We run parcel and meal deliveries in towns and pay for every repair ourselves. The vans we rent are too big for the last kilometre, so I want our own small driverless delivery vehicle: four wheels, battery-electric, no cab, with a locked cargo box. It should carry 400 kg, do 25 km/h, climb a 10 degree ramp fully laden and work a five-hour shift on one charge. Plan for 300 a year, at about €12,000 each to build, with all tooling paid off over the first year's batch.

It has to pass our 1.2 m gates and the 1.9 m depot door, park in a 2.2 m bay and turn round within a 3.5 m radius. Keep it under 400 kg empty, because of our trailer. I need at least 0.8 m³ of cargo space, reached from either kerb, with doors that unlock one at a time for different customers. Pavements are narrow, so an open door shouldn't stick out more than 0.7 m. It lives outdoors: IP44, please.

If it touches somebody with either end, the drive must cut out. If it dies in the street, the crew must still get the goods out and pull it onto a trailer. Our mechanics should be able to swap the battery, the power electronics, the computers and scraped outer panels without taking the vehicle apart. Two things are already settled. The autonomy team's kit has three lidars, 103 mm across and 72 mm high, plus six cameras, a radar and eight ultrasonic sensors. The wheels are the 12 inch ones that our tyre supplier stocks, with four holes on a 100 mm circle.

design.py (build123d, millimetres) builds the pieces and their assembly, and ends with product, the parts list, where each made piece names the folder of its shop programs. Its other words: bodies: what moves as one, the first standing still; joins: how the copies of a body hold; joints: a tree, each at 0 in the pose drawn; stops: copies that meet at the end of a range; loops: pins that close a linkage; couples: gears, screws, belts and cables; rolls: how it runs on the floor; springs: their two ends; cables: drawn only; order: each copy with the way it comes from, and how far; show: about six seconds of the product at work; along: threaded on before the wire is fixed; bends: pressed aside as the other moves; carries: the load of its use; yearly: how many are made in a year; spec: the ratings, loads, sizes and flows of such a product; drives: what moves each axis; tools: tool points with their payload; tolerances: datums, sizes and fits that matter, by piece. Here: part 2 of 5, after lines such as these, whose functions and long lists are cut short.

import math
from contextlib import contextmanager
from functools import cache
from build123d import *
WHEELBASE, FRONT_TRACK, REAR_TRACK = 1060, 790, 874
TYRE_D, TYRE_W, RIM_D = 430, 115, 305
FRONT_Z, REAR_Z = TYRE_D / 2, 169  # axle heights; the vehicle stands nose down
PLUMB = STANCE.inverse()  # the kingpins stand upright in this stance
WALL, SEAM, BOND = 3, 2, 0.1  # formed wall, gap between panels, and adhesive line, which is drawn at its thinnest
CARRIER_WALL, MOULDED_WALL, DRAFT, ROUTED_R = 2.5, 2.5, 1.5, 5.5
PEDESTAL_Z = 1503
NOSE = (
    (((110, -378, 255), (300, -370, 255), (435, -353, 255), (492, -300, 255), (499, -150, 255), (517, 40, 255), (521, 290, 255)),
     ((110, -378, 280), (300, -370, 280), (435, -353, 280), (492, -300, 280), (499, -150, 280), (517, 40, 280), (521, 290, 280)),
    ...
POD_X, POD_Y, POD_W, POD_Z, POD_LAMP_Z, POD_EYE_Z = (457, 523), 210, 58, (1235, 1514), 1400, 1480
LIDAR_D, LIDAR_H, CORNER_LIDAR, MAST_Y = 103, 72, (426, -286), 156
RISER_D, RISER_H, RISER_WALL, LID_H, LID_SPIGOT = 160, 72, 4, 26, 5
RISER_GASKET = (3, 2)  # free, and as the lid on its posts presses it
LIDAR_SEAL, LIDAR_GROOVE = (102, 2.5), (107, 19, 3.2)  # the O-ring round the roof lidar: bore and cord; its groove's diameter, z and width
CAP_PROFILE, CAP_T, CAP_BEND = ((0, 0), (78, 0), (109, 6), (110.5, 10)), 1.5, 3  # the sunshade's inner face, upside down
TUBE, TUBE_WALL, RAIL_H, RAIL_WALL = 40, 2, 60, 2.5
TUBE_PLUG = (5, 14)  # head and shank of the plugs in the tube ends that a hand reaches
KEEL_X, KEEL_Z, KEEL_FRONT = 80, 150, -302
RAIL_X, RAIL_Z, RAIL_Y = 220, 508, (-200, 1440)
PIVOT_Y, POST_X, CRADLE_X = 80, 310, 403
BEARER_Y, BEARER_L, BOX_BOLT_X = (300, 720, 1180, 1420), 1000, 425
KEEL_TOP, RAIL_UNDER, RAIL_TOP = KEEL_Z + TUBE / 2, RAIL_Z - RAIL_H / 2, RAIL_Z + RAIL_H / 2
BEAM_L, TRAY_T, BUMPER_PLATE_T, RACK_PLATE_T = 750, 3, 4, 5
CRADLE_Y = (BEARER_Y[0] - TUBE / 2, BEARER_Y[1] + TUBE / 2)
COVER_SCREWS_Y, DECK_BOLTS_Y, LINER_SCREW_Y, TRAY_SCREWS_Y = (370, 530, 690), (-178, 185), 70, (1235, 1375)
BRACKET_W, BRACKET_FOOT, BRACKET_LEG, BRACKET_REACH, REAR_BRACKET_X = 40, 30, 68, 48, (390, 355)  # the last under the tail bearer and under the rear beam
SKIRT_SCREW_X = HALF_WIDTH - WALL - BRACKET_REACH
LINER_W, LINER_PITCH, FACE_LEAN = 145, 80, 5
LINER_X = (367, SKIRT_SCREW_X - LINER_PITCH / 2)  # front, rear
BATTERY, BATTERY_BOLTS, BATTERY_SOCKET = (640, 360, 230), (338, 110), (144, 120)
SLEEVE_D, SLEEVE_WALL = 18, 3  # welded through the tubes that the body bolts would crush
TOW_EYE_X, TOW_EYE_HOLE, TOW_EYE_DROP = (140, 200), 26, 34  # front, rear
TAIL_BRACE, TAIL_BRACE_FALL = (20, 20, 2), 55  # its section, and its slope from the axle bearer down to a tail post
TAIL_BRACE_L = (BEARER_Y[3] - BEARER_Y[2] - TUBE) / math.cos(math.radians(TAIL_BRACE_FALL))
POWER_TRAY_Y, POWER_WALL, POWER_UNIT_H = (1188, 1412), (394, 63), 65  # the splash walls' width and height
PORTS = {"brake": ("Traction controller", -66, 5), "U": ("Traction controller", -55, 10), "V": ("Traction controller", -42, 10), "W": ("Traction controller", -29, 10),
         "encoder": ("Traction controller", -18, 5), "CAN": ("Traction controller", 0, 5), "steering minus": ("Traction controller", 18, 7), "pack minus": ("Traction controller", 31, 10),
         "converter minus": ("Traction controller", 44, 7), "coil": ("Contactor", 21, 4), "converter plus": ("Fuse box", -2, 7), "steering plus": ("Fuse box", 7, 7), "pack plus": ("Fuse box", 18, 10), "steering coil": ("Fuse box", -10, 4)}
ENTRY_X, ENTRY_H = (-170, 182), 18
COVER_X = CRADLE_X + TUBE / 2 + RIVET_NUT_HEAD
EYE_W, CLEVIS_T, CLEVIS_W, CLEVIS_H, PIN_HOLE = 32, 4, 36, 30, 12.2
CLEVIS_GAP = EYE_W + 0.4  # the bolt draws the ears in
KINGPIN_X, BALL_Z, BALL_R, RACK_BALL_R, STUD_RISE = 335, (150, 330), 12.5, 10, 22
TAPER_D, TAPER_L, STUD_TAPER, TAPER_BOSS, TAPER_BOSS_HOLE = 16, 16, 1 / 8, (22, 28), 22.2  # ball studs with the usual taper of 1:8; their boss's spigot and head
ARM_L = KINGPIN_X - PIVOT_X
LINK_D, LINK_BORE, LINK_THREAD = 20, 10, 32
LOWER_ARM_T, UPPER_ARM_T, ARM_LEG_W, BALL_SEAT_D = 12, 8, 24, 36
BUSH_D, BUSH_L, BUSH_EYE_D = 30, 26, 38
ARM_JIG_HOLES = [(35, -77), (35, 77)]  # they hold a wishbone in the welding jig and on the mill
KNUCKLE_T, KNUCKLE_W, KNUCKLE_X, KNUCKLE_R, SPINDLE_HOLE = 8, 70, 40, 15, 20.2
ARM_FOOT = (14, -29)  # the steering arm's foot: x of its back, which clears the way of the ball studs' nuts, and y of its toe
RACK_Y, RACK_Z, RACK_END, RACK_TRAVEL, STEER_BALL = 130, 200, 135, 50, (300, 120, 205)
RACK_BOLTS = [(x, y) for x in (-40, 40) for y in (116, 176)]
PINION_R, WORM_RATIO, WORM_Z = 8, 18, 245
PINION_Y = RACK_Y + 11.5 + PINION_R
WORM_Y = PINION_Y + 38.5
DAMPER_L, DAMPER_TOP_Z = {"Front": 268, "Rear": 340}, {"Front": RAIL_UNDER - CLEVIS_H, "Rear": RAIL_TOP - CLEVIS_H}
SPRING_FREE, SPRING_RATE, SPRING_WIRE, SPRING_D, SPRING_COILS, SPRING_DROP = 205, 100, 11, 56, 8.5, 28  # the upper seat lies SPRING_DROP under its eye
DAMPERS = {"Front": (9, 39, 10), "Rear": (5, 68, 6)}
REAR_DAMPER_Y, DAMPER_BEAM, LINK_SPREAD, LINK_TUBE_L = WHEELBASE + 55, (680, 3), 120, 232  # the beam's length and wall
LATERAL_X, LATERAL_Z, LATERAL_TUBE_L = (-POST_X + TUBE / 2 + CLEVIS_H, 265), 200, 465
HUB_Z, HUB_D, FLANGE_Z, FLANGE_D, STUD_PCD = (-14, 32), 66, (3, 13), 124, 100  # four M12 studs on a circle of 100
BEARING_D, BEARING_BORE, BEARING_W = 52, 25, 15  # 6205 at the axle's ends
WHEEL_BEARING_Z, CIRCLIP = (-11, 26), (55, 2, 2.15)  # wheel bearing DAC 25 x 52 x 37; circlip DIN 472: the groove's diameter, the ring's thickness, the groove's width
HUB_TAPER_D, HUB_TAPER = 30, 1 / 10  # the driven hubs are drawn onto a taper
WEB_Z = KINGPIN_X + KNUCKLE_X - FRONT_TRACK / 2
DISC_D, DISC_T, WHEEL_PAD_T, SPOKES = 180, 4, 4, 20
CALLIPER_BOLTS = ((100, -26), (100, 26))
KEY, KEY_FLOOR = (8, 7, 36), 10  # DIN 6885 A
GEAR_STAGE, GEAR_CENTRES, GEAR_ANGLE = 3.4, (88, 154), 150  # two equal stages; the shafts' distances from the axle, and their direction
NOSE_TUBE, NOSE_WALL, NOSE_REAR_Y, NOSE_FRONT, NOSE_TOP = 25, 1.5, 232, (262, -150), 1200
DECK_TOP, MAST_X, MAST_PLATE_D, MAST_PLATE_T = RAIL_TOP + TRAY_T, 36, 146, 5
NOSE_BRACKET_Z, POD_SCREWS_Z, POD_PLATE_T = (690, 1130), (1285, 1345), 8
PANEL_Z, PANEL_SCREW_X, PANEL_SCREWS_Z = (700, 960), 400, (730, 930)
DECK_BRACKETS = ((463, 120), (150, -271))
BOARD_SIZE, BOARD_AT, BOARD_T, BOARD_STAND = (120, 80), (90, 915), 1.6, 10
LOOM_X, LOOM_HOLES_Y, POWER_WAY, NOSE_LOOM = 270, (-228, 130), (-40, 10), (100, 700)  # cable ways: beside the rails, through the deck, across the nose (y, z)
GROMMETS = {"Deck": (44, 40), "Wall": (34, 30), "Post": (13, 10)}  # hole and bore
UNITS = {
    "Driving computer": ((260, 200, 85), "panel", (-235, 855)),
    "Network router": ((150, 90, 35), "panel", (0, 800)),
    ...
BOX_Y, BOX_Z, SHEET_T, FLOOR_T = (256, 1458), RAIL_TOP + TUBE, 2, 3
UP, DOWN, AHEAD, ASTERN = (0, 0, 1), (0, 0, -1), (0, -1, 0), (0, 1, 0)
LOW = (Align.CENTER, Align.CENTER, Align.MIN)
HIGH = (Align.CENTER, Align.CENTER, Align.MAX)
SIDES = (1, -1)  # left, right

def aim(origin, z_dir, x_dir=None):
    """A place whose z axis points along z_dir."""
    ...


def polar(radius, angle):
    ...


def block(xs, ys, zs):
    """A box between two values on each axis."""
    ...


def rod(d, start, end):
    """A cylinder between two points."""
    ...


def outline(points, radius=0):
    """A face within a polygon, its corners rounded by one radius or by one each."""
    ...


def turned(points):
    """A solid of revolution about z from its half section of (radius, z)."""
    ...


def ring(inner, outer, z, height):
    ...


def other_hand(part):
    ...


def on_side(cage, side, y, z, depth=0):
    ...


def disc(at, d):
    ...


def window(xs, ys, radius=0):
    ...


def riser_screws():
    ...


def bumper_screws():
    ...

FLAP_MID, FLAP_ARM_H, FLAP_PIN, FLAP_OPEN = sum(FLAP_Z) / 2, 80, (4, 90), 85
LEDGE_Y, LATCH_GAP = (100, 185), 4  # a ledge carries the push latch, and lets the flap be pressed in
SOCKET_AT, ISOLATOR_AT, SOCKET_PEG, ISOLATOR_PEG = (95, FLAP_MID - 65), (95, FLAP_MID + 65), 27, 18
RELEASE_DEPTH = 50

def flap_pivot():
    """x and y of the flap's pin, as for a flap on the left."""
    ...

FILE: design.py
def make_flap_arm():
    """A swan-neck section about its pin on z; the pad lies against the flap's back."""
    (px, py), spoke, neck, t = flap_pivot(), 163, 41, 5
    pad = [(min(on_side(NOSE, 1, py + y, FLAP_MID + s * FLAP_ARM_H / 2, WALL).position.X for s in SIDES) - px - BOND / 2, y) for y in (30, 75)]
    with BuildPart() as arm:
        with BuildSketch():
            add((disc((0, 0), 2 * neck) - disc((0, 0), 2 * (neck - t))) & outline([(0, 0), *pad, polar(90, 110), polar(90, spoke)]))
            add(window((0, neck - 0.1), (-t / 2, t / 2)).rotate(Axis.Z, spoke))
            add(outline([*pad, *((x - t, y) for x, y in pad[::-1])]))
            Circle(5)
            Circle(FLAP_PIN[0] / 2 + 0.15, mode=Mode.SUBTRACT)
        extrude(amount=FLAP_ARM_H)
    return other_hand(arm.part)


def make_flap_pin():
    r, length = FLAP_PIN[0] / 2, FLAP_PIN[1]
    return turned([(0, 0), (r - 0.4, 0), (r, 0.4), (r, length - 0.4), (r - 0.4, length), (0, length)])


def make_latch_barrel():
    return turned([(0, -50), (5, -50), (5.85, -49), (5.85, 0), (7.5, 0), (7.5, 0.6), (3.8, 0.6), (3.8, -31.5), (0, -31.5)])


def make_latch_plunger():
    return turned([(0, -31.5), (3.75, -31.5), (3.75, 2.1), (3.35, 2.5), (0, 2.5)])


def make_latch_strike():
    return turned([(0, 2.5), (8.75, 2.5), (8.75, LATCH_GAP), (0, LATCH_GAP)])


def make_charge_socket():
    """Two power and two pilot contacts lie deep in holes of the insulator, where no finger or key reaches them."""
    with BuildPart() as socket:
        add(turned([(0, -28), (22, -28), (22, 0), (30, 0), (30, 4), (23, 4), (23, 24), (19, 24), (19, 6), (16, 6), (16, 22), (0, 22)]))
        for d, start in ((5.5, 0), (3, 90)):
            with Locations((0, 0, 6)):
                with PolarLocations(9, 2, start):
                    Cylinder(d / 2, 20, align=LOW, mode=Mode.SUBTRACT)
        with Locations((SOCKET_PEG, 0)):
            Cylinder(1.95, 2.5, align=HIGH)  # keeps it from turning
    return socket.part


def make_socket_cap():
    return turned([(0, 24), (22.4, 24), (22.4, 15), (23.2, 14), (25.5, 14), (25.5, 24), (28, 24), (28, 27), (0, 27)])


def key_barrel(depth):
    """A panel-mounted body that only a key turns."""
    with BuildPart() as barrel:
        add(turned([(0, -depth), (12, -depth), (12, 0), (22, 0), (22, 8), (10, 8), (10, 16), (0, 16)]))
        with Locations((0, 0, 4)):
            Box(9, 2.5, 20, align=LOW, mode=Mode.SUBTRACT)
        with Locations((ISOLATOR_PEG, 0)):
            Cylinder(1.95, 2.5, align=HIGH)  # keeps it from turning
    return barrel.part


def make_isolator():
    return key_barrel(30)


def make_release_lock():
    return key_barrel(RELEASE_DEPTH)


# ---------------------------------------------------------------- pods and roof lidar
POD_D, POD_H = POD_X[1] - POD_X[0], POD_Z[1] - POD_Z[0]
CAMERA_KEY = (9, 3)  # the notch in each camera's hole: how far below its middle, and its diameter


def pod_place(side, half):
    """The place of a pod's outer (1) or inner (-1) half."""
    return aim((side * (sum(POD_X) + half * BOND) / 2, POD_Y, POD_Z[0]), (side * half, 0, 0), (0, side * half, 0))


def pod_half(less):
    """Half a pod, from its joint on z = 0 outward; y is up."""
    w = POD_W / 2 - less
    with BuildPart() as half:
        extrude(window((-w, w), (less, POD_H - less), (w - 1, w - 1, 18 - less, 18 - less)), amount=(POD_D - BOND) / 2 - less, taper=DRAFT)
        fillet(half.edges().group_by(Axis.Z)[-1], 12 - less)
    return half.part


def make_outer_pod_shell():
    with BuildPart() as shell:
        add(pod_half(0) - pod_half(MOULDED_WALL))
        for z, d in ((POD_LAMP_Z, 20.4), (POD_EYE_Z, 18.4)):
            with Locations((0, z - POD_Z[0])):
                Cylinder(d / 2, 2 * POD_D, mode=Mode.SUBTRACT)
        with Locations((0, POD_EYE_Z - POD_Z[0] - CAMERA_KEY[0])):
            Cylinder(CAMERA_KEY[1] / 2, 2 * POD_D, mode=Mode.SUBTRACT)
    return shell.part


def make_inner_pod_shell():
    with BuildPart() as shell:
        add(pod_half(0) - pod_half(MOULDED_WALL))
        with Locations(*((0, z - POD_Z[0], POD_D / 2 - 1) for z in POD_SCREWS_Z)):  # screw bosses
            Cone(3.9, 4.1, 10, align=HIGH)
            Cylinder(1.65, POD_D, mode=Mode.SUBTRACT)
        with Locations((0, sum(POD_SCREWS_Z) / 2 - POD_Z[0])):
            Cylinder(9, 2 * POD_D, mode=Mode.SUBTRACT)
    return shell.part


def make_marker_lamp():
    with BuildPart() as lamp:
        with BuildSketch():
            RectangleRounded(34, 36, 5)
        extrude(amount=4)
        fillet(lamp.edges().group_by(Axis.Z)[-1], 2)
        Cylinder(10, 14, align=HIGH)
    return lamp.part


def make_camera():
    with BuildPart() as camera:
        add(turned([(0, -26), (9, -26), (9, 0), (11, 0), (11, 1.5), (6, 1.5), (5, 0.6), (0, 1.2)]))
        with Locations((CAMERA_KEY[0], 0)):
            Cylinder(CAMERA_KEY[1] / 2 - 0.05, 12, align=HIGH)  # the rib that sets it upright
    return camera.part


RISER_EYE_Z, CAMERA_HOLE, CAP_POSTS = 36, 18.2, [polar(68, a) for a in (90, 210, 330)]
LIDAR_SINK, POST_H = 10, 70


def make_lidar_riser():
    with BuildPart() as riser:
        with BuildSketch():
            Circle(RISER_D / 2)
            Circle(RISER_D / 2 - RISER_WALL, mode=Mode.SUBTRACT)
        extrude(amount=RISER_H - RISER_GASKET[1])
        for a in (0, 90, 180, 270):  # camera ports
            for drop, d in (CAMERA_KEY, (0, CAMERA_HOLE)):
                add(rod(d, (*polar(60, a), RISER_EYE_Z - drop), (*polar(90, a), RISER_EYE_Z - drop)), mode=Mode.SUBTRACT)
    return riser.part


def make_riser_gasket():
    return ring(RISER_D / 2 - RISER_WALL, RISER_D / 2, 0, RISER_GASKET[0])


# The half section of a turned piece is a row of (radius, z).
SPIGOT_R = RISER_D / 2 - RISER_WALL - 0.8  # clears the raw tube's bore
LID_SECTION = [(3.3, 0), (SPIGOT_R - 0.5, 0), (SPIGOT_R, 0.5), (SPIGOT_R, LID_SPIGOT), (RISER_D / 2 + 1, LID_SPIGOT),
               (RISER_D / 2 + 1, LID_H - 3), (RISER_D / 2 - 2, LID_H), (LIDAR_D / 2 + 0.5, LID_H), (LIDAR_D / 2 + 0.5, LID_H - LIDAR_SINK), (3.3, LID_H - LIDAR_SINK)]
LIDAR_PIN, LIDAR_LEAD = (0, -44), (0, 30)
LID_HOLES = ((CAP_POSTS, 4), (riser_screws(), 5.5), ([LIDAR_PIN], 4.2), ([LIDAR_LEAD], 14))  # the first are tapped


def make_riser_lid():
    with BuildPart() as lid:
        add(turned(LID_SECTION))
        add(ring(LIDAR_D / 2, LIDAR_GROOVE[0] / 2, *LIDAR_GROOVE[1:]), mode=Mode.SUBTRACT)
        for points, d in LID_HOLES:
            with Locations(*points):
                Cylinder(d / 2, 2 * LID_H, mode=Mode.SUBTRACT)
    return lid.part


def make_lidar_seal():
    with BuildPart() as seal:
        Torus(sum(LIDAR_SEAL) / 2, LIDAR_SEAL[1] / 2)
    return seal.part


def make_lidar_cap():
    with BuildPart() as cap:
        with BuildSketch(Plane.XZ):
            add(folded(CAP_PROFILE[::-1], CAP_T, CAP_BEND))
        revolve(axis=Axis.Z)
        with Locations(*CAP_POSTS):
            Cylinder(2.25, 10, mode=Mode.SUBTRACT)
    return cap.part


def standoff(d, flats, height, stud, tapped):
    with BuildPart() as post:
        with BuildSketch():
            RegularPolygon(flats / 2, 6, major_radius=False)
        extrude(amount=height)
        Cylinder(d / 2, stud, align=HIGH)
        with Locations((0, 0, height)):
            Cylinder(d / 2, tapped, align=HIGH, mode=Mode.SUBTRACT)
    return post.part


def make_cap_post():
    return standoff(4, 7, POST_H, 8, 10)


def make_riser_post():  # carries the lidar on the mast, past the cowl
    return standoff(5, 8, POST_H, 8, 12)


def make_lidar_base():
    """Base, middle shaft and top of a 16-channel lidar, with its clocking pin and M6 mounting thread."""
    r = LIDAR_D / 2
    with BuildPart() as base:
        add(turned([(0, 12), (3, 12), (3, 0), (r, 0), (r, 15), (6, 15), (6, LIDAR_H - 8), (r, LIDAR_H - 8), (r, LIDAR_H - 2), (r - 2, LIDAR_H), (0, LIDAR_H)]))
        with Locations(LIDAR_PIN):
            Cylinder(2, 3.5, align=HIGH)
    return base.part


def make_lidar_window():
    r = LIDAR_D / 2 - 0.5
    return turned([(r - 2, 15), (r, 15), (r, LIDAR_H - 8), (r - 2, LIDAR_H - 8)])


def make_lidar_rotor():
    with BuildPart() as rotor:
        add(turned([(6.05, 15.2), (44, 15.2), (44, 21), (12, 21), (12, LIDAR_H - 8.2), (6.05, LIDAR_H - 8.2)]))
        with Locations((-22, 0, 21)):
            Box(24, 50, 38, align=LOW)  # emitter and receiver boards
        for y in (-15, 15):
            add(rod(26, (-12, y * 1.35, 40), (30, y * 1.35, 40)))  # lenses
    return rotor.part


def make_antenna():
    with BuildPart() as antenna:
        with BuildSketch():
            Ellipse(24, 55)
        with BuildSketch(Plane.XY.offset(22)):
            with Locations((0, 10)):
                Ellipse(14, 38)
        with BuildSketch(Plane.XY.offset(55)):
            with Locations((0, 32)):
                Ellipse(4, 12)
        loft()
        Cylinder(7, 12, align=HIGH)
    return antenna.part


def ring_nut(d):
    """The backing nut of a panel-mounted part."""
    with BuildPart() as nut:
        with BuildSketch():
            RegularPolygon(d / 2 + 4, 8, major_radius=False)
            Circle(d / 2, mode=Mode.SUBTRACT)
        extrude(amount=7)
    return nut.part


def make_stop_button_nut():
    return ring_nut(22)


def make_charge_socket_nut():
    return ring_nut(44)


def make_isolator_nut():
    return ring_nut(24)


def make_release_lock_nut():
    return ring_nut(24)


def make_emergency_stop_button():  # for a panel hole of 22.3
    return turned([(0, -46), (11, -46), (11, 0), (14.75, 0), (14.75, 11), (9, 11), (9, 20), (20, 20), (20, 31), (14, 38), (0, 39)])


# ================================================================ tubes and sheet
def tube(section, length, holes=()):
    """A sawn tube along z from 0; section is (w, h, wall). A hole is (z, wall "+X" and so on, d, through both walls, sideways offset)."""
    w, h, wall = section
    with BuildPart() as part:
        with BuildSketch():
            RectangleRounded(w, h, 1.5 * wall)
            RectangleRounded(w - 2 * wall, h - 2 * wall, 0.5 * wall, mode=Mode.SUBTRACT)
        extrude(amount=length)
        for z, side, d, through, *off in holes:
            way = Vector(*(int(side[0] + "1") * (side[1] == k) for k in "XY"))
            middle = Vector(abs(way.Y), abs(way.X)) * sum(off) + Vector(0, 0, z)
            add(rod(d, middle - way * (h + w) * through, middle + way * (h + w)), mode=Mode.SUBTRACT)
    return part.part


def folded(points, t, radius=None):
    """The section of a folded sheet: points run along one face, and the metal lies to their left."""
    radius, points = radius or t, [Vector(p) for p in points]
    ways = [(b - a).normalized() for a, b in zip(points, points[1:])]
    lefts = [Vector(-w.Y, w.X) for w in ways]
    shifts = [lefts[0], *((a + b) / (1 + a.dot(b)) for a, b in zip(lefts, lefts[1:])), lefts[-1]]
    turns = [a.cross(b).Z > 0 for a, b in zip(ways, ways[1:])]
    near, far = [0, *(radius + t * left for left in turns), 0], [0, *(radius + t * (not left) for left in turns), 0]
    ring = points + [p + s * t for p, s in zip(points, shifts)][::-1]
    return outline([(p.X, p.Y) for p in ring], near + far[::-1])


def plate(face, t, holes=()):
    """A flat blank on z = 0; holes are (points, d)."""
    with BuildPart() as part:
        with BuildSketch():
            add(face)
            for points, d in holes:
                with Locations(*points):
                    Circle(d / 2, mode=Mode.SUBTRACT)
        extrude(amount=t)
    return part.part


def hull(*circles):
    """The outline round two circles (x, y, r)."""
    (ax, ay, ar), (bx, by, br) = circles
    heading, spread = math.degrees(math.atan2(by - ay, bx - ax)), math.degrees(math.acos((ar - br) / math.hypot(bx - ax, by - ay)))
    a, b = (lambda turn, x=x, y=y, r=r: Vector(x, y) + Vector(polar(r, heading + turn)) for x, y, r in circles)
    return Face(Wire([Edge.make_line(a(-spread), b(-spread)), Edge.make_three_point_arc(b(-spread), b(0), b(spread)),
                      Edge.make_line(b(spread), a(spread)), Edge.make_three_point_arc(a(spread), a(180), a(-spread))]))


def both(half):
    """A polygon from its half with x > 0."""
    return [*half, *((-x, y) for x, y in half[::-1])]


def unit_screws(name):
    (l, w, _), _, _ = UNITS[name]
    return [(s * (l / 2 + 7), y) for s in SIDES for y in ((-w / 2 + 12, w / 2 - 12) if w > 70 else (0,))]


def unit_holes(host):
    return [(at[0] + x, at[1] + y) for name, (_, on, at) in UNITS.items() if on == host for x, y in unit_screws(name)]


# ================================================================ chassis
SQUARE, RAIL, SMALL = (TUBE, TUBE, TUBE_WALL), (TUBE, RAIL_H, RAIL_WALL), (NOSE_TUBE, NOSE_TUBE, NOSE_WALL)
SHORT_POST, LONG_POST = RAIL_UNDER - KEEL_TOP, RAIL_TOP - KEEL_TOP
UNIT_HOLE, SCREW_HOLE, RIVET_HOLE, BOLT_HOLE, SLEEVE_HOLE, VENT = 5.5, 6.6, 9, 11, SLEEVE_D + 0.2, 5


def vent(length):
    return [(length / 2, "-Y", VENT, False)]


def make_keel_rail():
    return tube(SQUARE, CRADLE_Y[1] - TUBE - KEEL_FRONT)


def make_main_rail():
    return tube(RAIL, RAIL_Y[1] - RAIL_Y[0], [(y - RAIL_Y[0], "+Y", SLEEVE_HOLE, True) for y in DECK_BOLTS_Y] + [(y - RAIL_Y[0], "-Y", RIVET_HOLE, False) for y in TRAY_SCREWS_Y])


def sleeve(length):
    with BuildPart() as part:
        with BuildSketch():
            Circle(SLEEVE_D / 2)
            Circle(SLEEVE_D / 2 - SLEEVE_WALL, mode=Mode.SUBTRACT)
        extrude(amount=length)
    return part.part


def make_rail_sleeve():
    return sleeve(RAIL_H)


def make_bearer_sleeve():
    return sleeve(TUBE)


def make_rail_tie():
    return tube(RAIL, 2 * RAIL_X - TUBE, vent(2 * RAIL_X - TUBE))


def make_short_post():
    return tube(SQUARE, SHORT_POST, vent(SHORT_POST + 80))


def make_long_post():
    return tube(SQUARE, LONG_POST, vent(LONG_POST + 80))


def make_outrigger():
    return tube(SQUARE, CRADLE_X - KEEL_X - TUBE, vent(CRADLE_X - KEEL_X - TUBE))


def make_cradle_tie():
    return tube(SQUARE, 2 * CRADLE_X - TUBE, vent(2 * CRADLE_X - TUBE))


def make_cradle_side():
    return tube(SQUARE, CRADLE_Y[1] - CRADLE_Y[0], [(y - CRADLE_Y[0], "+Y", RIVET_HOLE, False) for y in COVER_SCREWS_Y])


def bearer(bolts, nuts):
    """A cross bearer with through holes for the box at x = +-bolts and rivet nuts underneath at x = +-nuts."""
    return tube(SQUARE, BEARER_L, [(BEARER_L / 2 + s * x, "-Y", d, d == SLEEVE_HOLE) for xs, d in ((bolts, SLEEVE_HOLE), (nuts, RIVET_HOLE)) for x in xs for s in SIDES])


def make_bearer():
    return bearer([BOX_BOLT_X], [SKIRT_SCREW_X])


def make_axle_bearer():
    return bearer([], [SKIRT_SCREW_X - LINER_PITCH, SKIRT_SCREW_X])


def make_tail_bearer():
    return bearer([BOX_BOLT_X], REAR_BRACKET_X[:1])


def make_front_beam():
    return tube(SQUARE, BEAM_L)


def make_rear_beam():
    return tube(SQUARE, BEAM_L, [(BEAM_L / 2 + s * REAR_BRACKET_X[1], "-Y", RIVET_HOLE, False) for s in SIDES])


def make_tube_plug():  # its ribs are drawn as a plain shank
    """Its head lies on the tube's sawn end, on z = 0."""
    bore = TUBE - 2 * TUBE_WALL
    with BuildPart() as tube_plug:
        with BuildSketch():
            RectangleRounded(TUBE, TUBE, 1.5 * TUBE_WALL)
        extrude(amount=TUBE_PLUG[0])
        fillet(tube_plug.edges().group_by(Axis.Z)[-1], 2)
        with BuildSketch():
            RectangleRounded(bore, bore, 3)
            RectangleRounded(bore - 5, bore - 5, 1, mode=Mode.SUBTRACT)
        extrude(amount=-TUBE_PLUG[1])
        chamfer(tube_plug.faces().sort_by(Axis.Z)[0].outer_wire().edges(), 1)
    return tube_plug.part


def battery_bolts():
    return [(sx * BATTERY_BOLTS[0], sum(CRADLE_Y) / 2 + sy * BATTERY_BOLTS[1]) for sx in SIDES for sy in SIDES]


def make_battery_tray():
    x, (front, rear) = CRADLE_X - 5, (CRADLE_Y[0] + TUBE + 3, CRADLE_Y[1] - TUBE - 3)
    drains = [(s * 230, y) for s in SIDES for y in (420, 600)]
    return plate(window((-x, x), (front, rear), 6), TRAY_T, [(battery_bolts(), 9), (drains, 20)])


PORT_Z = TRAY_T + POWER_UNIT_H / 2


def entry_outline(grow):
    return Plane.XZ * window((ENTRY_X[0] - grow, ENTRY_X[1] + grow), (PORT_Z - ENTRY_H / 2 - grow, PORT_Z + ENTRY_H / 2 + grow), 4 + grow)


def make_power_tray():
    """Its splash walls rise between the rails to the bearers ahead and behind; the box's floor is its roof."""
    (front, rear), screws = POWER_TRAY_Y, [(s * RAIL_X, y) for s in SIDES for y in TRAY_SCREWS_Y]
    with BuildPart() as tray:
        with Locations((0, (front + rear) / 2)):
            add(channel(rear - front, POWER_WALL[0], TRAY_T, POWER_WALL[1]))
        extrude(window((-RAIL_X - 18, RAIL_X + 18), (TRAY_SCREWS_Y[0] - 20, TRAY_SCREWS_Y[1] + 20), 6), amount=TRAY_T)
        extrude(Pos(0, front) * entry_outline(0), amount=TRAY_T, dir=ASTERN, mode=Mode.SUBTRACT)
        for points, d in ((unit_holes("power tray"), UNIT_HOLE), (screws, SCREW_HOLE), ([(s * 185, front + 22) for s in SIDES], VENT)):  # the last drain it
            with Locations(*points):
                Cylinder(d / 2, 4 * TRAY_T, mode=Mode.SUBTRACT)
    return tray.part


def make_cable_entry():
    """Its flange lies on y = 0; a membrane grips each lead."""
    with BuildPart() as entry:
        extrude(entry_outline(4), amount=3, dir=ASTERN)
        extrude(entry_outline(0), amount=TRAY_T + 2, dir=AHEAD)
        for unit, along, d in PORTS.values():
            x = UNITS[unit][2][0] + along
            add(rod(d, (x, -10, PORT_Z), (x, 10, PORT_Z)), mode=Mode.SUBTRACT)
    return entry.part


def make_damper_beam():
    return tube((TUBE, TUBE, DAMPER_BEAM[1]), DAMPER_BEAM[0])


def make_tow_eye():
    """Hangs from its welded edge on y = 0, toward +y."""
    r = TOW_EYE_HOLE / 2 + 11
    face = outline(both([(16, 0), (r, TOW_EYE_DROP - 10), (r, TOW_EYE_DROP + r)]), (0, 20, r - 1, r - 1, 20, 0))
    return plate(face, KNUCKLE_T, [([(0, TOW_EYE_DROP)], TOW_EYE_HOLE)])


def make_hanger_brace():
    """Leads the lateral rod's force from its post to the far rail; y is up."""
    post, rail = TUBE / 2 - POST_X, RAIL_X + 16
    return plate(outline([(post, 240), (rail, RAIL_UNDER - 8), (rail, RAIL_UNDER), (rail - 57, RAIL_UNDER), (post, 273)]), KNUCKLE_T)


def make_tail_brace():
    """Leads the pull of the rear tow eyes into the axle bearer. It runs along z, with parallel mitres through both ends of its axis."""
    spare = TAIL_BRACE[0]
    with BuildPart() as brace:
        with Locations((0, 0, -spare)):
            add(tube(TAIL_BRACE, TAIL_BRACE_L + 2 * spare, vent(TAIL_BRACE_L + 2 * spare)))
        for z, keep in ((0, Keep.TOP), (TAIL_BRACE_L, Keep.BOTTOM)):
            split(bisect_by=Plane(Pos(0, 0, z) * Rot(-TAIL_BRACE_FALL, 0, 0)), keep=keep)
    return brace.part


def make_rack_plate():
    x = KEEL_X - TUBE / 2
    return plate(window((-x, x), (100, 192), 2), RACK_PLATE_T, [(RACK_BOLTS, 9)])


def lidar_holes(point):
    """Where a point of each corner lidar's base lies; their leads face inward."""
    return [(s * (CORNER_LIDAR[0] - point[1]), CORNER_LIDAR[1] + s * point[0]) for s in SIDES]


def make_bumper_plate():
    face = outline(both([(300, -358), (425, -345), (481, -303), (481, -262)]), (0, 20, 20, 6, 6, 20, 20, 0))
    return plate(face, BUMPER_PLATE_T, [(bumper_screws() + lidar_holes((0, 0)), SCREW_HOLE), (lidar_holes(LIDAR_PIN), 4.2), (lidar_holes(LIDAR_LEAD), 14)])


def make_clevis():
    """Stands on z = 0 with its bolt along y."""
    out, r = CLEVIS_GAP / 2 + CLEVIS_T, CLEVIS_W / 2
    with BuildPart() as clevis:
        section = folded([(-out, CLEVIS_H + r), (-out, 0), (out, 0), (out, CLEVIS_H + r)], CLEVIS_T)
        extrude(Plane.YZ * section, amount=r, both=True)
        extrude(Plane.XZ * window((-r, r), (0, CLEVIS_H + r), (0, 0, r - 2, r - 2)), amount=out, both=True, mode=Mode.INTERSECT)
        add(rod(PIN_HOLE, (0, -out, CLEVIS_H), (0, out, CLEVIS_H)), mode=Mode.SUBTRACT)
    return clevis.part


def angle_bracket(lean, slotted):
    """The foot's bonding face leans back from z = 0; the leg, slotted or with a hole for a rivet nut, runs down -z with its outer face on y = 0."""
    with BuildPart() as bracket:
        extrude(Plane.YZ * folded([polar(BRACKET_FOOT, -lean), (0, 0), (0, -BRACKET_LEG)], SHEET_T), amount=BRACKET_W / 2, both=True)
        with BuildSketch(Plane.XZ):
            with Locations((0, -BRACKET_REACH)):
                if slotted:
                    SlotOverall(22, 9, rotation=90)  # wide, as the panels grow in the sun
                else:
                    Circle(RIVET_HOLE / 2)
        extrude(amount=5, both=True, mode=Mode.SUBTRACT)
    return bracket.part


def make_panel_bracket():
    return angle_bracket(0, True)


def make_fender_bracket():
    return angle_bracket(0, False)


def make_face_bracket():
    return angle_bracket(FACE_LEAN, False)


LINER_HOLES = [(s * LINER_PITCH / 2, 0) for s in SIDES]
LINER_KNEE, LINER_HEM = 42, (185, -205)
LINER_FALL = round(math.degrees(math.atan2(-LINER_HEM[1], LINER_HEM[0] - LINER_KNEE)))


def make_wheel_liner():
    """Its flat top lies under z = 0 and its skirt falls to the rear."""
    with BuildPart() as liner:
        extrude(Plane.YZ * folded([LINER_HEM, (LINER_KNEE, 0), (-170, 0)], SHEET_T), amount=LINER_W / 2, both=True)
        with Locations(*LINER_HOLES):
            Cylinder(3.3, 10, mode=Mode.SUBTRACT)
    return liner.part


COVER_KNEE, COVER_LEAN, COVER_FOOT = 272, 15, 132
COVER_EDGE = ((332, -200), (332, 35), (300, 117), (228, 190), (228, 251), (945, 251), (945, 222), (866, 160), (822, 70), (822, -200))  # y, and up the slope from the knee; it clears the rear tyre in bump and roll


@cache
def make_left_side_cover():
    slope = Plane((COVER_X, 0, COVER_KNEE), ASTERN, (math.cos(math.radians(COVER_LEAN)), 0, -math.sin(math.radians(COVER_LEAN))))
    top = slope.from_local_coords((0, 270))
    with BuildPart() as cover:
        extrude(Plane.XZ * folded([(top.X, top.Z), (COVER_X, COVER_KNEE), (COVER_X, COVER_FOOT)], SHEET_T), amount=-1100)
        extrude(slope * outline(COVER_EDGE, (0, 150, 200, 10, 6, 6, 10, 150, 100, 0)), amount=100, both=True, mode=Mode.INTERSECT)
        fillet(cover.edges().filter_by(Axis.X).group_by(Axis.Z)[0], 6)
        for y in COVER_SCREWS_Y:
            add(rod(6.6, (COVER_X - 1, y, KEEL_Z), (COVER_X + 5, y, KEEL_Z)), mode=Mode.SUBTRACT)
    return cover.part


def make_right_side_cover():
    return other_hand(make_left_side_cover())


def make_cover_stop():
    """Hangs under a skirt screw, z downward, and backs the side cover's top edge."""
    with BuildPart() as stop:
        extrude(Plane.XZ * folded([(-14, 0), (16, 0), (16, 34)], SHEET_T), amount=15, both=True)
        Cylinder(SCREW_HOLE / 2, 10, mode=Mode.SUBTRACT)
    return stop.part


# ================================================================ nose frame
UPRIGHT_L, MAST_TOP = NOSE_TOP - DECK_TOP, PEDESTAL_Z - WALL


DECK_WAYS = [(s * LOOM_X, y) for s in SIDES for y in LOOM_HOLES_Y] + [POWER_WAY]


def deck_screws():
    return [(s * x, y) for s in SIDES for x, y in DECK_BRACKETS]


def make_nose_deck():
    face = outline(both([(200, -292), (378, -268), (432, -170), (492, 70), (492, NOSE_REAR_Y + 18)]), (200, 30, 200, 200, 6, 6, 200, 200, 30, 200))
    liners = [(s * LINER_X[0] + x, LINER_SCREW_Y + y) for s in SIDES for x, y in LINER_HOLES]
    return plate(face, TRAY_T, [([(s * RAIL_X, y) for s in SIDES for y in DECK_BOLTS_Y] + deck_screws(), BOLT_HOLE), (liners, RIVET_HOLE), (unit_holes("deck"), UNIT_HOLE),
                                (DECK_WAYS, GROMMETS["Deck"][0])])


def board_holes():
    return [(sx * (BOARD_SIZE[0] / 2 - 5), sy * (BOARD_SIZE[1] / 2 - 5)) for sx in SIDES for sy in SIDES]


def make_equipment_panel():
    x, screws = PANEL_SCREW_X + NOSE_TUBE / 2, [(s * PANEL_SCREW_X, z) for s in SIDES for z in PANEL_SCREWS_Z]
    standoffs = [(BOARD_AT[0] + a, BOARD_AT[1] + b) for a, b in board_holes()]
    return plate(window((-x, x), PANEL_Z, 6), TRAY_T, [(unit_holes("panel"), UNIT_HOLE), (screws, SCREW_HOLE), (standoffs, 3)])


def make_panel_upright():
    return tube(SMALL, UPRIGHT_L, [(z - DECK_TOP, "+Y", RIVET_HOLE, False) for z in PANEL_SCREWS_Z])


def make_front_upright():
    return tube(SMALL, UPRIGHT_L, vent(UPRIGHT_L))


def make_rear_upright():
    return tube(SMALL, UPRIGHT_L, [(z - DECK_TOP, "+Y", RIVET_HOLE, False) for z in NOSE_BRACKET_Z])


def make_nose_beam():
    return tube(SMALL, 2 * SKIRT_SCREW_X + NOSE_TUBE)


def make_nose_rail():
    return tube(SMALL, NOSE_REAR_Y - NOSE_FRONT[1])


def make_mast_beam():
    return tube(SMALL, 2 * NOSE_FRONT[0] - NOSE_TUBE, vent(2 * NOSE_FRONT[0] - NOSE_TUBE))


def make_mast():
    length = MAST_TOP - MAST_PLATE_T - NOSE_TOP - NOSE_TUBE
    return tube(SMALL, length, vent(length))


def make_mast_plate():
    return plate(disc((0, 0), MAST_PLATE_D), MAST_PLATE_T, [(riser_screws(), 5), ([(0, 0)], 36)])


def make_pod_plate():
    face = outline([(NOSE_REAR_Y + 12, NOSE_TOP + NOSE_TUBE), (NOSE_REAR_Y + 12, 1360), (POD_Y - 14, 1360), (POD_Y - 14, NOSE_TOP + NOSE_TUBE)], (0, 6, 6, 6))
    return plate(face, POD_PLATE_T, [([(POD_Y, z) for z in POD_SCREWS_Z], 4.5), ([(POD_Y, sum(POD_SCREWS_Z) / 2)], 16)])


# ================================================================ suspension and hubs
def wishbone_plate(shoulder, inside, radii, t):
    """An A-arm that pivots about y. Each leg runs from its eye past the shoulder to the ball joint; inside: one side of the opening between the legs."""
    root = BUSH_EYE_D / 2
    half, rounds = [(ARM_L + 30, 21), shoulder, (root, PIVOT_Y + ARM_LEG_W / 2), (root, PIVOT_Y - ARM_LEG_W / 2), *inside], [20, 60, 0, 0, *radii]
    return plate(outline(half + [(x, -y) for x, y in half[::-1]], rounds + rounds[::-1]), t, [([(ARM_L, 0)], BALL_SEAT_D), (ARM_JIG_HOLES, 7)])


def make_lower_wishbone_plate():
    return wishbone_plate((50, PIVOT_Y + ARM_LEG_W / 2), [(105, 16)], [20], LOWER_ARM_T)


def make_upper_wishbone_plate():  # its legs pass round the spring
    return wishbone_plate((150, 73), [(140, 45), (160, 22)], [30, 30], UPPER_ARM_T)


def make_wishbone_eye():
    return turned([(BUSH_D / 2, 0), (BUSH_EYE_D / 2, 0), (BUSH_EYE_D / 2, BUSH_L), (BUSH_D / 2, BUSH_L)])


def make_wishbone_bush():
    """Steel shell and rubber. The sleeve stands 3 out at each end, so the rubber takes up an error in the clevises' spacing."""
    r, half = BUSH_D / 2 + 0.025, BUSH_L / 2
    return turned([(9.03, -half), (r - 0.5, -half), (r, 1 - half), (r, half - 1), (r - 0.5, half), (9.03, half)])


def make_bush_sleeve():
    return turned([(6.05, -EYE_W / 2), (9, -EYE_W / 2), (9, EYE_W / 2), (6.05, EYE_W / 2)])

def link_tube(length):
    a, b, c = LINK_D / 2, 6, LINK_BORE / 2
    return turned([(a, 0), (a, length), (b, length), (b, length - LINK_THREAD), (c, length - LINK_THREAD), (c, LINK_THREAD), (b, LINK_THREAD), (b, 0)])


def make_trailing_link():
    return link_tube(LINK_TUBE_L)


def make_lateral_rod():
    return link_tube(LATERAL_TUBE_L)


def eye(width):
    """A ring about y with a spherical seat."""
    with BuildPart() as ring:
        Cylinder(16, width, rotation=(90, 0, 0))
        fillet(ring.edges().filter_by(GeomType.CIRCLE), 1.8)
        Sphere(11.15, mode=Mode.SUBTRACT)
    return ring.part


def make_rod_end():
    with BuildPart() as body:
        add(eye(12))
        add(turned([(0, -13.5), (7, -13.5), (6.7, -18), (6, -21), (6, -52), (4.8, -54), (0, -54)]))
    return body.part


def make_rod_end_ball():
    """Its sleeve fills the clevis."""
    with BuildPart() as ball:
        Sphere(11.1)
        Cylinder(7.5, EYE_W, rotation=(90, 0, 0))
        with Locations(*((0, s * (EYE_W / 2 - 1.25)) for s in SIDES)):
            Cylinder(10, 2.5, rotation=(90, 0, 0))  # collars
        Cylinder(6.05, EYE_W, rotation=(90, 0, 0), mode=Mode.SUBTRACT)
    return ball.part


def make_front_damper_ball():
    return make_rod_end_ball()


def make_rear_damper_ball():
    return make_rod_end_ball()


def ball_socket(collar):
    """The housing of a ball joint whose stud points up, with its boot."""
    r, seat = BALL_SEAT_D / 2 + 0.025, -LOWER_ARM_T / 2
    with BuildPart() as socket:
        add(turned([(0, -18), (r - 2, -18), (r + collar, seat - 3), (r + collar, seat - 0.01), (r, seat), (r, 6), (r - 1.5, 8), (r - 0.5, 11), (r - 2, 14), (14, 14), (10.2, 7.5), (0, 7.5)]))
        Sphere(BALL_R + 0.04, mode=Mode.SUBTRACT)
    return socket.part


def make_ball_joint():
    return ball_socket(3)


STUD_NUT_Z, STUD_TIP = STUD_RISE + TAPER_L, STUD_RISE + TAPER_L + 18
TAPER_BOSS_SECTION = [(TAPER_D / 2, 0), (TAPER_BOSS[0] / 2 - 0.5, 0), (TAPER_BOSS[0] / 2, 0.5), (TAPER_BOSS[0] / 2, KNUCKLE_T), (TAPER_BOSS[1] / 2, KNUCKLE_T),
                      (TAPER_BOSS[1] / 2, TAPER_L), ((TAPER_D - STUD_TAPER * TAPER_L) / 2, TAPER_L)]


def make_ball_stud():
    r, draw = TAPER_D / 2, 3  # the taper ends short of the nut, which draws it tight
    with BuildPart() as stud:
        Sphere(BALL_R)
        add(turned([(0, 0), (r - 1, 0), (r - 1, 13), (r, STUD_RISE - 2), (r, STUD_RISE), (r - STUD_TAPER * (TAPER_L - draw) / 2, STUD_NUT_Z - draw), (6, STUD_NUT_Z - draw),
                    (6, STUD_TIP - 1), (5, STUD_TIP), (0, STUD_TIP)]))
    return stud.part


def make_taper_boss():
    """Its head lies under the nut, so the stud pulls it into its plate."""
    return turned(TAPER_BOSS_SECTION)


def make_tie_rod_stud():
    return make_ball_stud()


def make_knuckle():
    """The kingpin is z, the axle x."""
    low, high, half = BALL_Z[0] + STUD_RISE - FRONT_Z, BALL_Z[1] - STUD_RISE - FRONT_Z, KNUCKLE_W / 2
    with BuildPart() as knuckle:
        extrude(Plane.XZ * folded([(-26, low), (KNUCKLE_X, low), (KNUCKLE_X, high), (-26, high)], KNUCKLE_T, KNUCKLE_R), amount=half, both=True)
        ears = outline([(-23, -22), (8, -half), (60, -half), (60, half), (8, half), (-23, 22)], (14, 20, 0, 0, 20, 14))
        extrude(ears, amount=100, both=True, mode=Mode.INTERSECT)
        Cylinder(TAPER_BOSS_HOLE / 2, 200, mode=Mode.SUBTRACT)
        add(rod(SPINDLE_HOLE, (20, 0, 0), (50, 0, 0)), mode=Mode.SUBTRACT)
    return knuckle.part


def make_steering_arm():
    """Its foot runs across the knuckle's web as a rib, with a fillet weld above and below; the lower one takes in the spindle's stub."""
    x, y, inner, half = STEER_BALL[0] - KINGPIN_X, STEER_BALL[1], KNUCKLE_X - KNUCKLE_T, KNUCKLE_W / 2
    back, toe = ARM_FOOT
    face = outline([(inner, toe), (inner, half), (KNUCKLE_X, half), (KNUCKLE_X, half + 18), (x + 4, y + 32), (x - 30, y + 2), (back, 10), (back, -15), (inner - 6, toe)],
                   (0, 0, 0, 10, 15, 15, 30, 20, 4))
    return plate(face, KNUCKLE_T, [([(x, y)], TAPER_BOSS_HOLE)])


def make_calliper_bracket():
    half = KNUCKLE_W / 2
    return plate(outline([(half, -22), (85, -40), (114, -40), (114, 40), (85, 40), (half, 22)], (0, 20, 10, 10, 20, 0)), KNUCKLE_T, [(CALLIPER_BOLTS, 9)])


SEAT_R, RELIEF_D, RELIEF_W, NUT_THREAD = BEARING_BORE / 2, 13, 3, 25.5  # the M16 thread runs out in a groove
SPINDLE_SHOULDER, SHAFT_SHOULDER = WHEEL_BEARING_Z[1] - 1, HUB_Z[1] - 2


def threaded_end(shoulder):
    return [(8, shoulder), (8, shoulder + NUT_THREAD - 1.5), (6.5, shoulder + NUT_THREAD), (0, shoulder + NUT_THREAD)]


def on_taper(z):
    return (HUB_TAPER_D - HUB_TAPER * (z - HUB_Z[0])) / 2, z


SPINDLE_SECTION = [(0, WEB_Z - KNUCKLE_T - 4), (9, WEB_Z - KNUCKLE_T - 4), (10, WEB_Z - KNUCKLE_T - 3), (10, WEB_Z), (17, WEB_Z), (17, WHEEL_BEARING_Z[0]), (SEAT_R - 0.01, WHEEL_BEARING_Z[0]),
                   (SEAT_R - 0.01, SPINDLE_SHOULDER - 1), (SEAT_R - 1, SPINDLE_SHOULDER), *threaded_end(SPINDLE_SHOULDER)]
HUB_OUTSIDE = [(HUB_D / 2 - 1, HUB_Z[0]), (HUB_D / 2, HUB_Z[0] + 1), (HUB_D / 2, FLANGE_Z[0]), (FLANGE_D / 2, FLANGE_Z[0]),
               (FLANGE_D / 2, FLANGE_Z[1]), (HUB_D / 2, FLANGE_Z[1]), (HUB_D / 2, HUB_Z[1] - 1), (HUB_D / 2 - 1, HUB_Z[1])]
BORE_R = (BEARING_D - 0.036) / 2  # the wheel bearing's seat is P7, as its outer ring turns
FRONT_HUB_SECTION = HUB_OUTSIDE + [(BORE_R + 0.6, HUB_Z[1]), (BORE_R, HUB_Z[1] - 0.6), (BORE_R, WHEEL_BEARING_Z[0]), (23, WHEEL_BEARING_Z[0]), (23, HUB_Z[0] + 0.6), (23.6, HUB_Z[0])]
REAR_HUB_SECTION = HUB_OUTSIDE + [(on_taper(HUB_Z[1])[0] + 0.6, HUB_Z[1]), on_taper(HUB_Z[1] - 0.6), on_taper(HUB_Z[0] + 0.6), (HUB_TAPER_D / 2 + 0.6, HUB_Z[0])]
STUDS = [polar(STUD_PCD / 2, a) for a in (45, 135, 225, 315)]
KEYWAY_TO = KEY_FLOOR + KEY[1] + 0.3


def make_spindle():
    with BuildPart() as spindle:
        add(turned(SPINDLE_SECTION))
        add(ring(RELIEF_D / 2, 9, SPINDLE_SHOULDER, RELIEF_W), mode=Mode.SUBTRACT)
    return spindle.part


def make_front_hub():
    with BuildPart() as hub:
        add(turned(FRONT_HUB_SECTION))
        add(ring(BORE_R - 1, CIRCLIP[0] / 2, WHEEL_BEARING_Z[1], CIRCLIP[2]), mode=Mode.SUBTRACT)
        with Locations(*STUDS):
            Cylinder(6, 60, mode=Mode.SUBTRACT)
    return hub.part


def make_hub_circlip():
    r = CIRCLIP[0] / 2
    with BuildPart() as clip:
        with BuildSketch():
            Circle(r)
            with Locations((1, 0)):
                Circle(r - 3.7, mode=Mode.SUBTRACT)
            add(outline([(0, 0), polar(40, -20), polar(40, 20)]), mode=Mode.SUBTRACT)
            with Locations(*(polar(r - 4.5, s * 26) for s in SIDES)):  # lugs
                Circle(3)
                Circle(1.25, mode=Mode.SUBTRACT)
        extrude(amount=CIRCLIP[1])
    return clip.part


def make_rear_hub():
    with BuildPart() as hub:
        add(turned(REAR_HUB_SECTION))
        with Locations(*STUDS):
            Cylinder(6, 60, mode=Mode.SUBTRACT)
        add(block((0, KEYWAY_TO), (-KEY[0] / 2, KEY[0] / 2), (-50, 50)), mode=Mode.SUBTRACT)
    return hub.part


def make_brake_disc():
    vents = [polar(78 + 4 * (k % 2), 15 * k) for k in range(24)]
    return plate(disc((0, 0), DISC_D), DISC_T, [([(0, 0)], HUB_D + 0.4), (STUDS, 12.5), (vents, 7)])


def make_calliper():
    with BuildPart() as calliper:
        extrude(Plane.XY.offset(WEB_Z) * window((74, 118), (-38, 38), 10), amount=18 - WEB_Z)
        with Locations((0, 0, FLANGE_Z[0] - DISC_T - 0.5)):
            Cylinder(DISC_D / 2 + 2, DISC_T + 1, align=LOW, mode=Mode.SUBTRACT)  # between the pads
        with Locations(*((*p, WEB_Z) for p in CALLIPER_BOLTS)):
            Cylinder(4, 15, align=LOW, mode=Mode.SUBTRACT)
        with Locations((92, 0, 18)):
            Cylinder(15, 4, align=LOW)  # piston cover
    return calliper.part


def make_wheel_rim():
    r, w, pad = RIM_D / 2, 46, FLANGE_Z[1]
    with BuildPart() as rim:
        add(turned([(r + 12, -w - 3), (r + 12, -w), (r, -w), (r, -30), (r - 12, -20), (r - 12, 16), (r, 26), (r, w), (r + 12, w), (r + 12, w + 3), (r - 2.5, w + 3), (r - 2.5, 34),
                    (74, 34), (64, pad + WHEEL_PAD_T), (HUB_D / 2 + 0.1, pad + WHEEL_PAD_T), (HUB_D / 2 + 0.1, pad), (66, pad), (76, 31), (r - 2.5, 31), (r - 2.5, 27),
                    (r - 14.5, 17), (r - 14.5, -21), (r - 2.5, -31), (r - 2.5, -w - 3)]))
        with Locations(*STUDS):
            Cylinder(6.5, 60, mode=Mode.SUBTRACT)
        with PolarLocations(108, 8):
            Cylinder(14, 100, mode=Mode.SUBTRACT)
    return rim.part


def make_tyre():
    r, top, w = RIM_D / 2, TYRE_D / 2, TYRE_W / 2
    with BuildPart() as tyre:
        with BuildSketch(Plane.XZ):
            add(outline([(r, 46), (r, -46), (r + 13, -46), (r + 24, -w), (top - 4, -w + 3), (top, -28), (top, 28), (top - 4, w - 3), (r + 24, w), (r + 13, 46)], (0, 0, 0, 20, 16, 0, 0, 16, 20, 0)))
            add(outline([(r - 1, 38), (r - 1, -38), (r + 14, -38), (r + 26, 7 - w), (top - 11, 10 - w), (top - 11, w - 10), (r + 26, w - 7), (r + 14, 38)], (0, 0, 0, 12, 10, 10, 12, 0)), mode=Mode.SUBTRACT)
            with Locations(*((top, z) for z in (-24, -8, 8, 24))):
                Rectangle(9, 4, mode=Mode.SUBTRACT)  # tread grooves
        revolve(axis=Axis.Z)
        with Locations((0, 0, 43), (0, 0, -43)):
            with PolarLocations(top - 2, 36):
                Box(12, 4, 22, mode=Mode.SUBTRACT)  # shoulder grooves
    return tyre.part


def make_wheel_cover():
    """Twenty swept spokes between a domed cap and a spring ring that grips in the rim."""
    r = RIM_D / 2 - 2.45
    with BuildPart() as cover:
        with BuildSketch(Plane.XY.offset(49.5)) as spoke:
            with BuildLine():
                ThreePointArc(polar(34, 42), polar(96, 26), polar(r + 7, 1))
                Line(polar(r + 7, 1), polar(r + 7, -2))
                ThreePointArc(polar(r + 7, -2), polar(96, 22.5), polar(34, 33))
                Line(polar(34, 33), polar(34, 42))
            make_face()
        one = extrude(amount=5, mode=Mode.PRIVATE)
        add([one.rotate(Axis.Z, 360 * k / SPOKES) for k in range(SPOKES)])
        add(turned([(r - 2, 37), (r, 37), (r, 51), (r - 2, 51)]))
        add(turned([(0, 59), (26, 58), (34, 49), (40, 49), (40, 55), (31, 57), (27, 61), (0, 62.5)]))
    return cover.part


PERCH_R = (SPRING_D + SPRING_WIRE + 1) / 2


def spring_seats(end):
    """How far above the damper's lower eye its spring starts and ends."""
    top = DAMPER_L[end] - SPRING_DROP
    return top - SPRING_FREE + DAMPERS[end][2], top


def damper_body(end):
    """From the lower eye up along z; the piston's room ends the stroke both ways."""
    (droop, bump, _), seat = DAMPERS[end], spring_seats(end)[0]
    with BuildPart() as body:
        add(eye(16))
        add(turned([(0, 13), (7, 13), (8, 22), (19, 28), (19, seat - 6), (PERCH_R, seat - 6), (PERCH_R, seat), (19, seat), (19, 150), (6.05, 150),
                    (6.05, 112 + droop), (16, 112 + droop), (16, 100 - bump), (0, 100 - bump)]))
    return body.part


def make_front_damper():
    return damper_body("Front")


def make_rear_damper():
    return damper_body("Rear")


def damper_rod(end):
    """Its eye is the origin, and it hangs down -z."""
    seat, length = -SPRING_DROP, DAMPER_L[end]
    with BuildPart() as piston:
        add(eye(16))
        add(turned([(0, -13), (7, -13), (8, seat + 6), (PERCH_R, seat + 4), (PERCH_R, seat), (14, seat), (11, seat - 24), (6, seat - 24), (6, 112 - length),
                    (15.95, 112 - length), (15.95, 100 - length), (0, 100 - length)]))
    return piston.part


def make_front_damper_rod():
    return damper_rod("Front")


def make_rear_damper_rod():
    return damper_rod("Rear")


def coil(end):
    length = SPRING_FREE - DAMPERS[end][2]
    with BuildPart() as spring:
        path = Wire([Edge.make_helix(length / SPRING_COILS, length, SPRING_D / 2)])
        with BuildSketch(Plane(path @ 0, z_dir=path % 0)):
            Circle(SPRING_WIRE / 2)
        sweep(path=path, is_frenet=True)
        Box(100, 100, length, align=LOW, mode=Mode.INTERSECT)  # ground ends
    return spring.part


def make_front_spring():
    return coil("Front")


def make_rear_spring():
    return coil("Rear")


# ================================================================ bought steering unit
TIE_ROD_L = ((PLUMB * Pos(STEER_BALL)).position - Vector(RACK_END, RACK_Y, RACK_Z)).length


def along_x(part, y=0, z=0):
    """Lays a turned shape along x."""
    return aim((0, y, z), (1, 0, 0)) * part


def make_steering_housing():
    with BuildPart() as housing:
        add(block((-54, 54), (104, 188), (KEEL_TOP, KEEL_TOP + 14)))
        add(rod(36, (-62, RACK_Y, RACK_Z), (62, RACK_Y, RACK_Z)))
        add(rod(34, (0, PINION_Y, KEEL_TOP), (0, PINION_Y, WORM_Z)))
        add(rod(72, (0, PINION_Y, WORM_Z - 14), (0, PINION_Y, WORM_Z + 16)))
        add(rod(28, (-34, WORM_Y, WORM_Z), (46, WORM_Y, WORM_Z)))
        for d, a, b in ((22.1, (-70, RACK_Y, RACK_Z), (70, RACK_Y, RACK_Z)), (2 * PINION_R + 0.1, (0, PINION_Y, KEEL_TOP + 10), (0, PINION_Y, WORM_Z + 20)),
                        (63, (0, PINION_Y, WORM_Z - 8.1), (0, PINION_Y, WORM_Z + 8.1)), (16.1, (-28.1, WORM_Y, WORM_Z), (50, WORM_Y, WORM_Z)), (12.1, (-40, WORM_Y, WORM_Z), (0, WORM_Y, WORM_Z))):
            add(rod(d, a, b), mode=Mode.SUBTRACT)
        with Locations(*((*p, KEEL_TOP) for p in RACK_BOLTS)):
            Cylinder(4, 13, align=LOW, mode=Mode.SUBTRACT)
    return housing.part


def make_steering_rack():
    with BuildPart() as rack:
        add(rod(22, (-RACK_END, 0, 0), (RACK_END, 0, 0)))
        for s in SIDES:
            add(rod(30, (s * (RACK_END - 20), 0, 0), (s * (RACK_END + 5), 0, 0)))
            with Locations((s * RACK_END, 0, 0)):
                Sphere(RACK_BALL_R + 0.04, mode=Mode.SUBTRACT)
    return rack.part


def make_tie_rod():
    """The outer joint is the origin; the inner ball lies along +x."""
    with BuildPart() as tie:
        add(ball_socket(0.01))
        add(along_x(turned([(0, 15), (7.5, 15), (9, 24), (9, 50), (10.5, 50), (10.5, 58), (6, 58), (6, TIE_ROD_L - 25), (4.5, TIE_ROD_L - 15), (4.5, TIE_ROD_L), (0, TIE_ROD_L)])))
        with Locations((TIE_ROD_L, 0, 0)):
            Sphere(RACK_BALL_R)
    return tie.part


def make_rack_bellows():
    folds = [(28 - 4 * (k % 2), 66 + 7 * k) for k in range(11)]
    return turned([(20, 54), (20, 62), *folds, *((r - 2, z) for r, z in folds[::-1]), (18, 62.5), (18, 54)])


def make_steering_pinion():
    return turned([(0, KEEL_TOP + 10.1), (PINION_R, KEEL_TOP + 10.1), (PINION_R, WORM_Z - 8), (30, WORM_Z - 8), (30, WORM_Z + 8), (PINION_R, WORM_Z + 8), (PINION_R, WORM_Z + 15.5), (0, WORM_Z + 15.5)])


def make_steering_angle_sensor():
    with BuildPart() as sensor:
        Cylinder(22, 18, align=LOW)
        with Locations((-26, 0, 9)):
            Box(14, 16, 10)  # socket
    return sensor.part


def make_steering_stator():
    return turned([(8.05, 46), (35, 46), (35, 166), (0, 166), (0, 156.1), (8.05, 156.1), (8.05, 146), (20.5, 146), (20.5, 58), (8.05, 58)])


def make_steering_rotor():
    """Its worm end comes out of the housing as a hexagon, for winding the wheels straight by hand."""
    with BuildPart() as rotor:
        add(turned([(0, -35), (6, -35), (6, -28), (8, -28), (8, 62), (20, 62), (20, 142), (8, 142), (8, 156), (0, 156)]))
        with BuildSketch(Plane.XY.offset(-35)):
            RegularPolygon(5, 6, major_radius=False)
        extrude(amount=-15)
    return rotor.part


# ================================================================ bought drive axle, about its own middle with x along it
COUNTER_AT, MOTOR_AT = (polar(r, GEAR_ANGLE) for r in GEAR_CENTRES)
AXLE_END = REAR_TRACK / 2 + WEB_Z


def make_axle_housing():
    def prism(face, x0, x1):
        return Solid.extrude(Plane.YZ.offset(x0) * face, (x1 - x0, 0, 0))
    lateral, eyes = (BEARER_Y[2] - WHEELBASE, LATERAL_Z - REAR_Z), []
    with BuildPart() as housing:
        add(rod(60, (-AXLE_END, 0, 0), (AXLE_END, 0, 0)))
        add(along_x(turned([(0, -70), (34, -70), (54, -46), (54, 12), (0, 12)])))  # round the differential
        add(prism(hull((0, 0, 77), (*MOTOR_AT, 52)), 10, 72))
        for s in SIDES:
            add(prism(hull((0, 0, 38), (-92, 0, 40)), s * (AXLE_END - KNUCKLE_T), s * AXLE_END))  # carries the calliper
            for t in SIDES:
                for eye_at in ((0, LINK_SPREAD / 2), (0, -LINK_SPREAD / 2), (REAR_DAMPER_Y - WHEELBASE, DAMPER_TOP_Z["Rear"] - DAMPER_L["Rear"] - REAR_Z)):
                    add(prism(hull((0, 0, 35), (*eye_at, 18)), s * POST_X + t * CLEVIS_GAP / 2, s * POST_X + t * (CLEVIS_GAP / 2 + CLEVIS_T)))
                    eyes.append(((s * POST_X - 21, *eye_at), (s * POST_X + 21, *eye_at)))
        add(block((POST_X + 32, POST_X + 52), (15, lateral[0] + 20), (12, 48)))
        for t in SIDES:
            add(block((LATERAL_X[1] - 18, POST_X + 32), (lateral[0] + t * CLEVIS_GAP / 2, lateral[0] + t * (CLEVIS_GAP / 2 + CLEVIS_T)), (12, 48)))
        for a, b in {*eyes, ((LATERAL_X[1], lateral[0] - 21, lateral[1]), (LATERAL_X[1], lateral[0] + 21, lateral[1]))}:
            add(rod(PIN_HOLE, a, b), mode=Mode.SUBTRACT)
        add(along_x(turned([(0, -AXLE_END), (26, -AXLE_END), (26, 15 - AXLE_END), (23, 15 - AXLE_END), (23, -60), (20.05, -60), (20.05, -40.1), (48, -40.1), (48, 20), (20.05, 20),
                            (20.05, 80), (23, 80), (23, AXLE_END - 15), (26, AXLE_END - 15), (26, AXLE_END), (0, AXLE_END)])), mode=Mode.SUBTRACT)
        add(prism(hull((0, 0, 72), (*MOTOR_AT, 47)), 15, 66), mode=Mode.SUBTRACT)
        add(rod(17.1, (11.9, *COUNTER_AT), (70.1, *COUNTER_AT)), mode=Mode.SUBTRACT)
        add(rod(31, (60, *MOTOR_AT), (80, *MOTOR_AT)), mode=Mode.SUBTRACT)
        for s in SIDES:
            for x, y in CALLIPER_BOLTS:
                add(rod(9, (s * (AXLE_END - 10), -x, y), (s * AXLE_END, -x, y)), mode=Mode.SUBTRACT)
    return housing.part


def make_differential():
    """Carrier with its ring gear and two planet gears, about z."""
    with BuildPart() as carrier:
        add(turned([(SEAT_R + 0.05, -58), (20, -58), (20, -40), (45, -36), (45, 20), (68, 20), (68, 40), (20, 40), (20, 65.9), (SEAT_R + 0.05, 65.9), (SEAT_R + 0.05, 28.1),
                    (36, 28.1), (36, -28.1), (SEAT_R + 0.05, -28.1)]))
        for s in SIDES:
            with Locations(aim((s * 36.5, 0, 0), (-s, 0, 0))):
                Cylinder(7, 8, align=LOW)
                with Locations((0, 0, 7)):
                    Cone(21, 12, 12, align=LOW)
    return carrier.part


def make_half_shaft():
    """In the hub's frame, from its bevel side gear out to the M16 end."""
    gear = -REAR_TRACK / 2
    with BuildPart() as shaft:
        add(turned([(0, gear + 13), (17, gear + 13), (28.5, gear + 22), (28.5, gear + 28), (SEAT_R - 0.01, gear + 28), (SEAT_R - 0.01, WEB_Z), (16, WEB_Z), (16, HUB_Z[0] - 3),
                    on_taper(HUB_Z[0] - 3), on_taper(SHAFT_SHOULDER), *threaded_end(SHAFT_SHOULDER)]))
        add(ring(RELIEF_D / 2, 9, SHAFT_SHOULDER, RELIEF_W), mode=Mode.SUBTRACT)
        with BuildSketch(Plane.YZ.offset(KEY_FLOOR)):
            with Locations((0, sum(HUB_Z) / 2)):
                SlotOverall(KEY[2], KEY[0], rotation=90)
        extrude(amount=6, mode=Mode.SUBTRACT)
    return shaft.part


def make_hub_key():
    with BuildPart() as key:
        with BuildSketch():
            SlotOverall(KEY[2], KEY[0])
        extrude(amount=KEY[1])
    return key.part


def make_countershaft():
    return turned([(0, 12), (8.5, 12), (8.5, 19), (19.7, 19), (19.7, 44), (50.7, 44), (50.7, 62), (8.5, 62), (8.5, 70), (0, 70)])
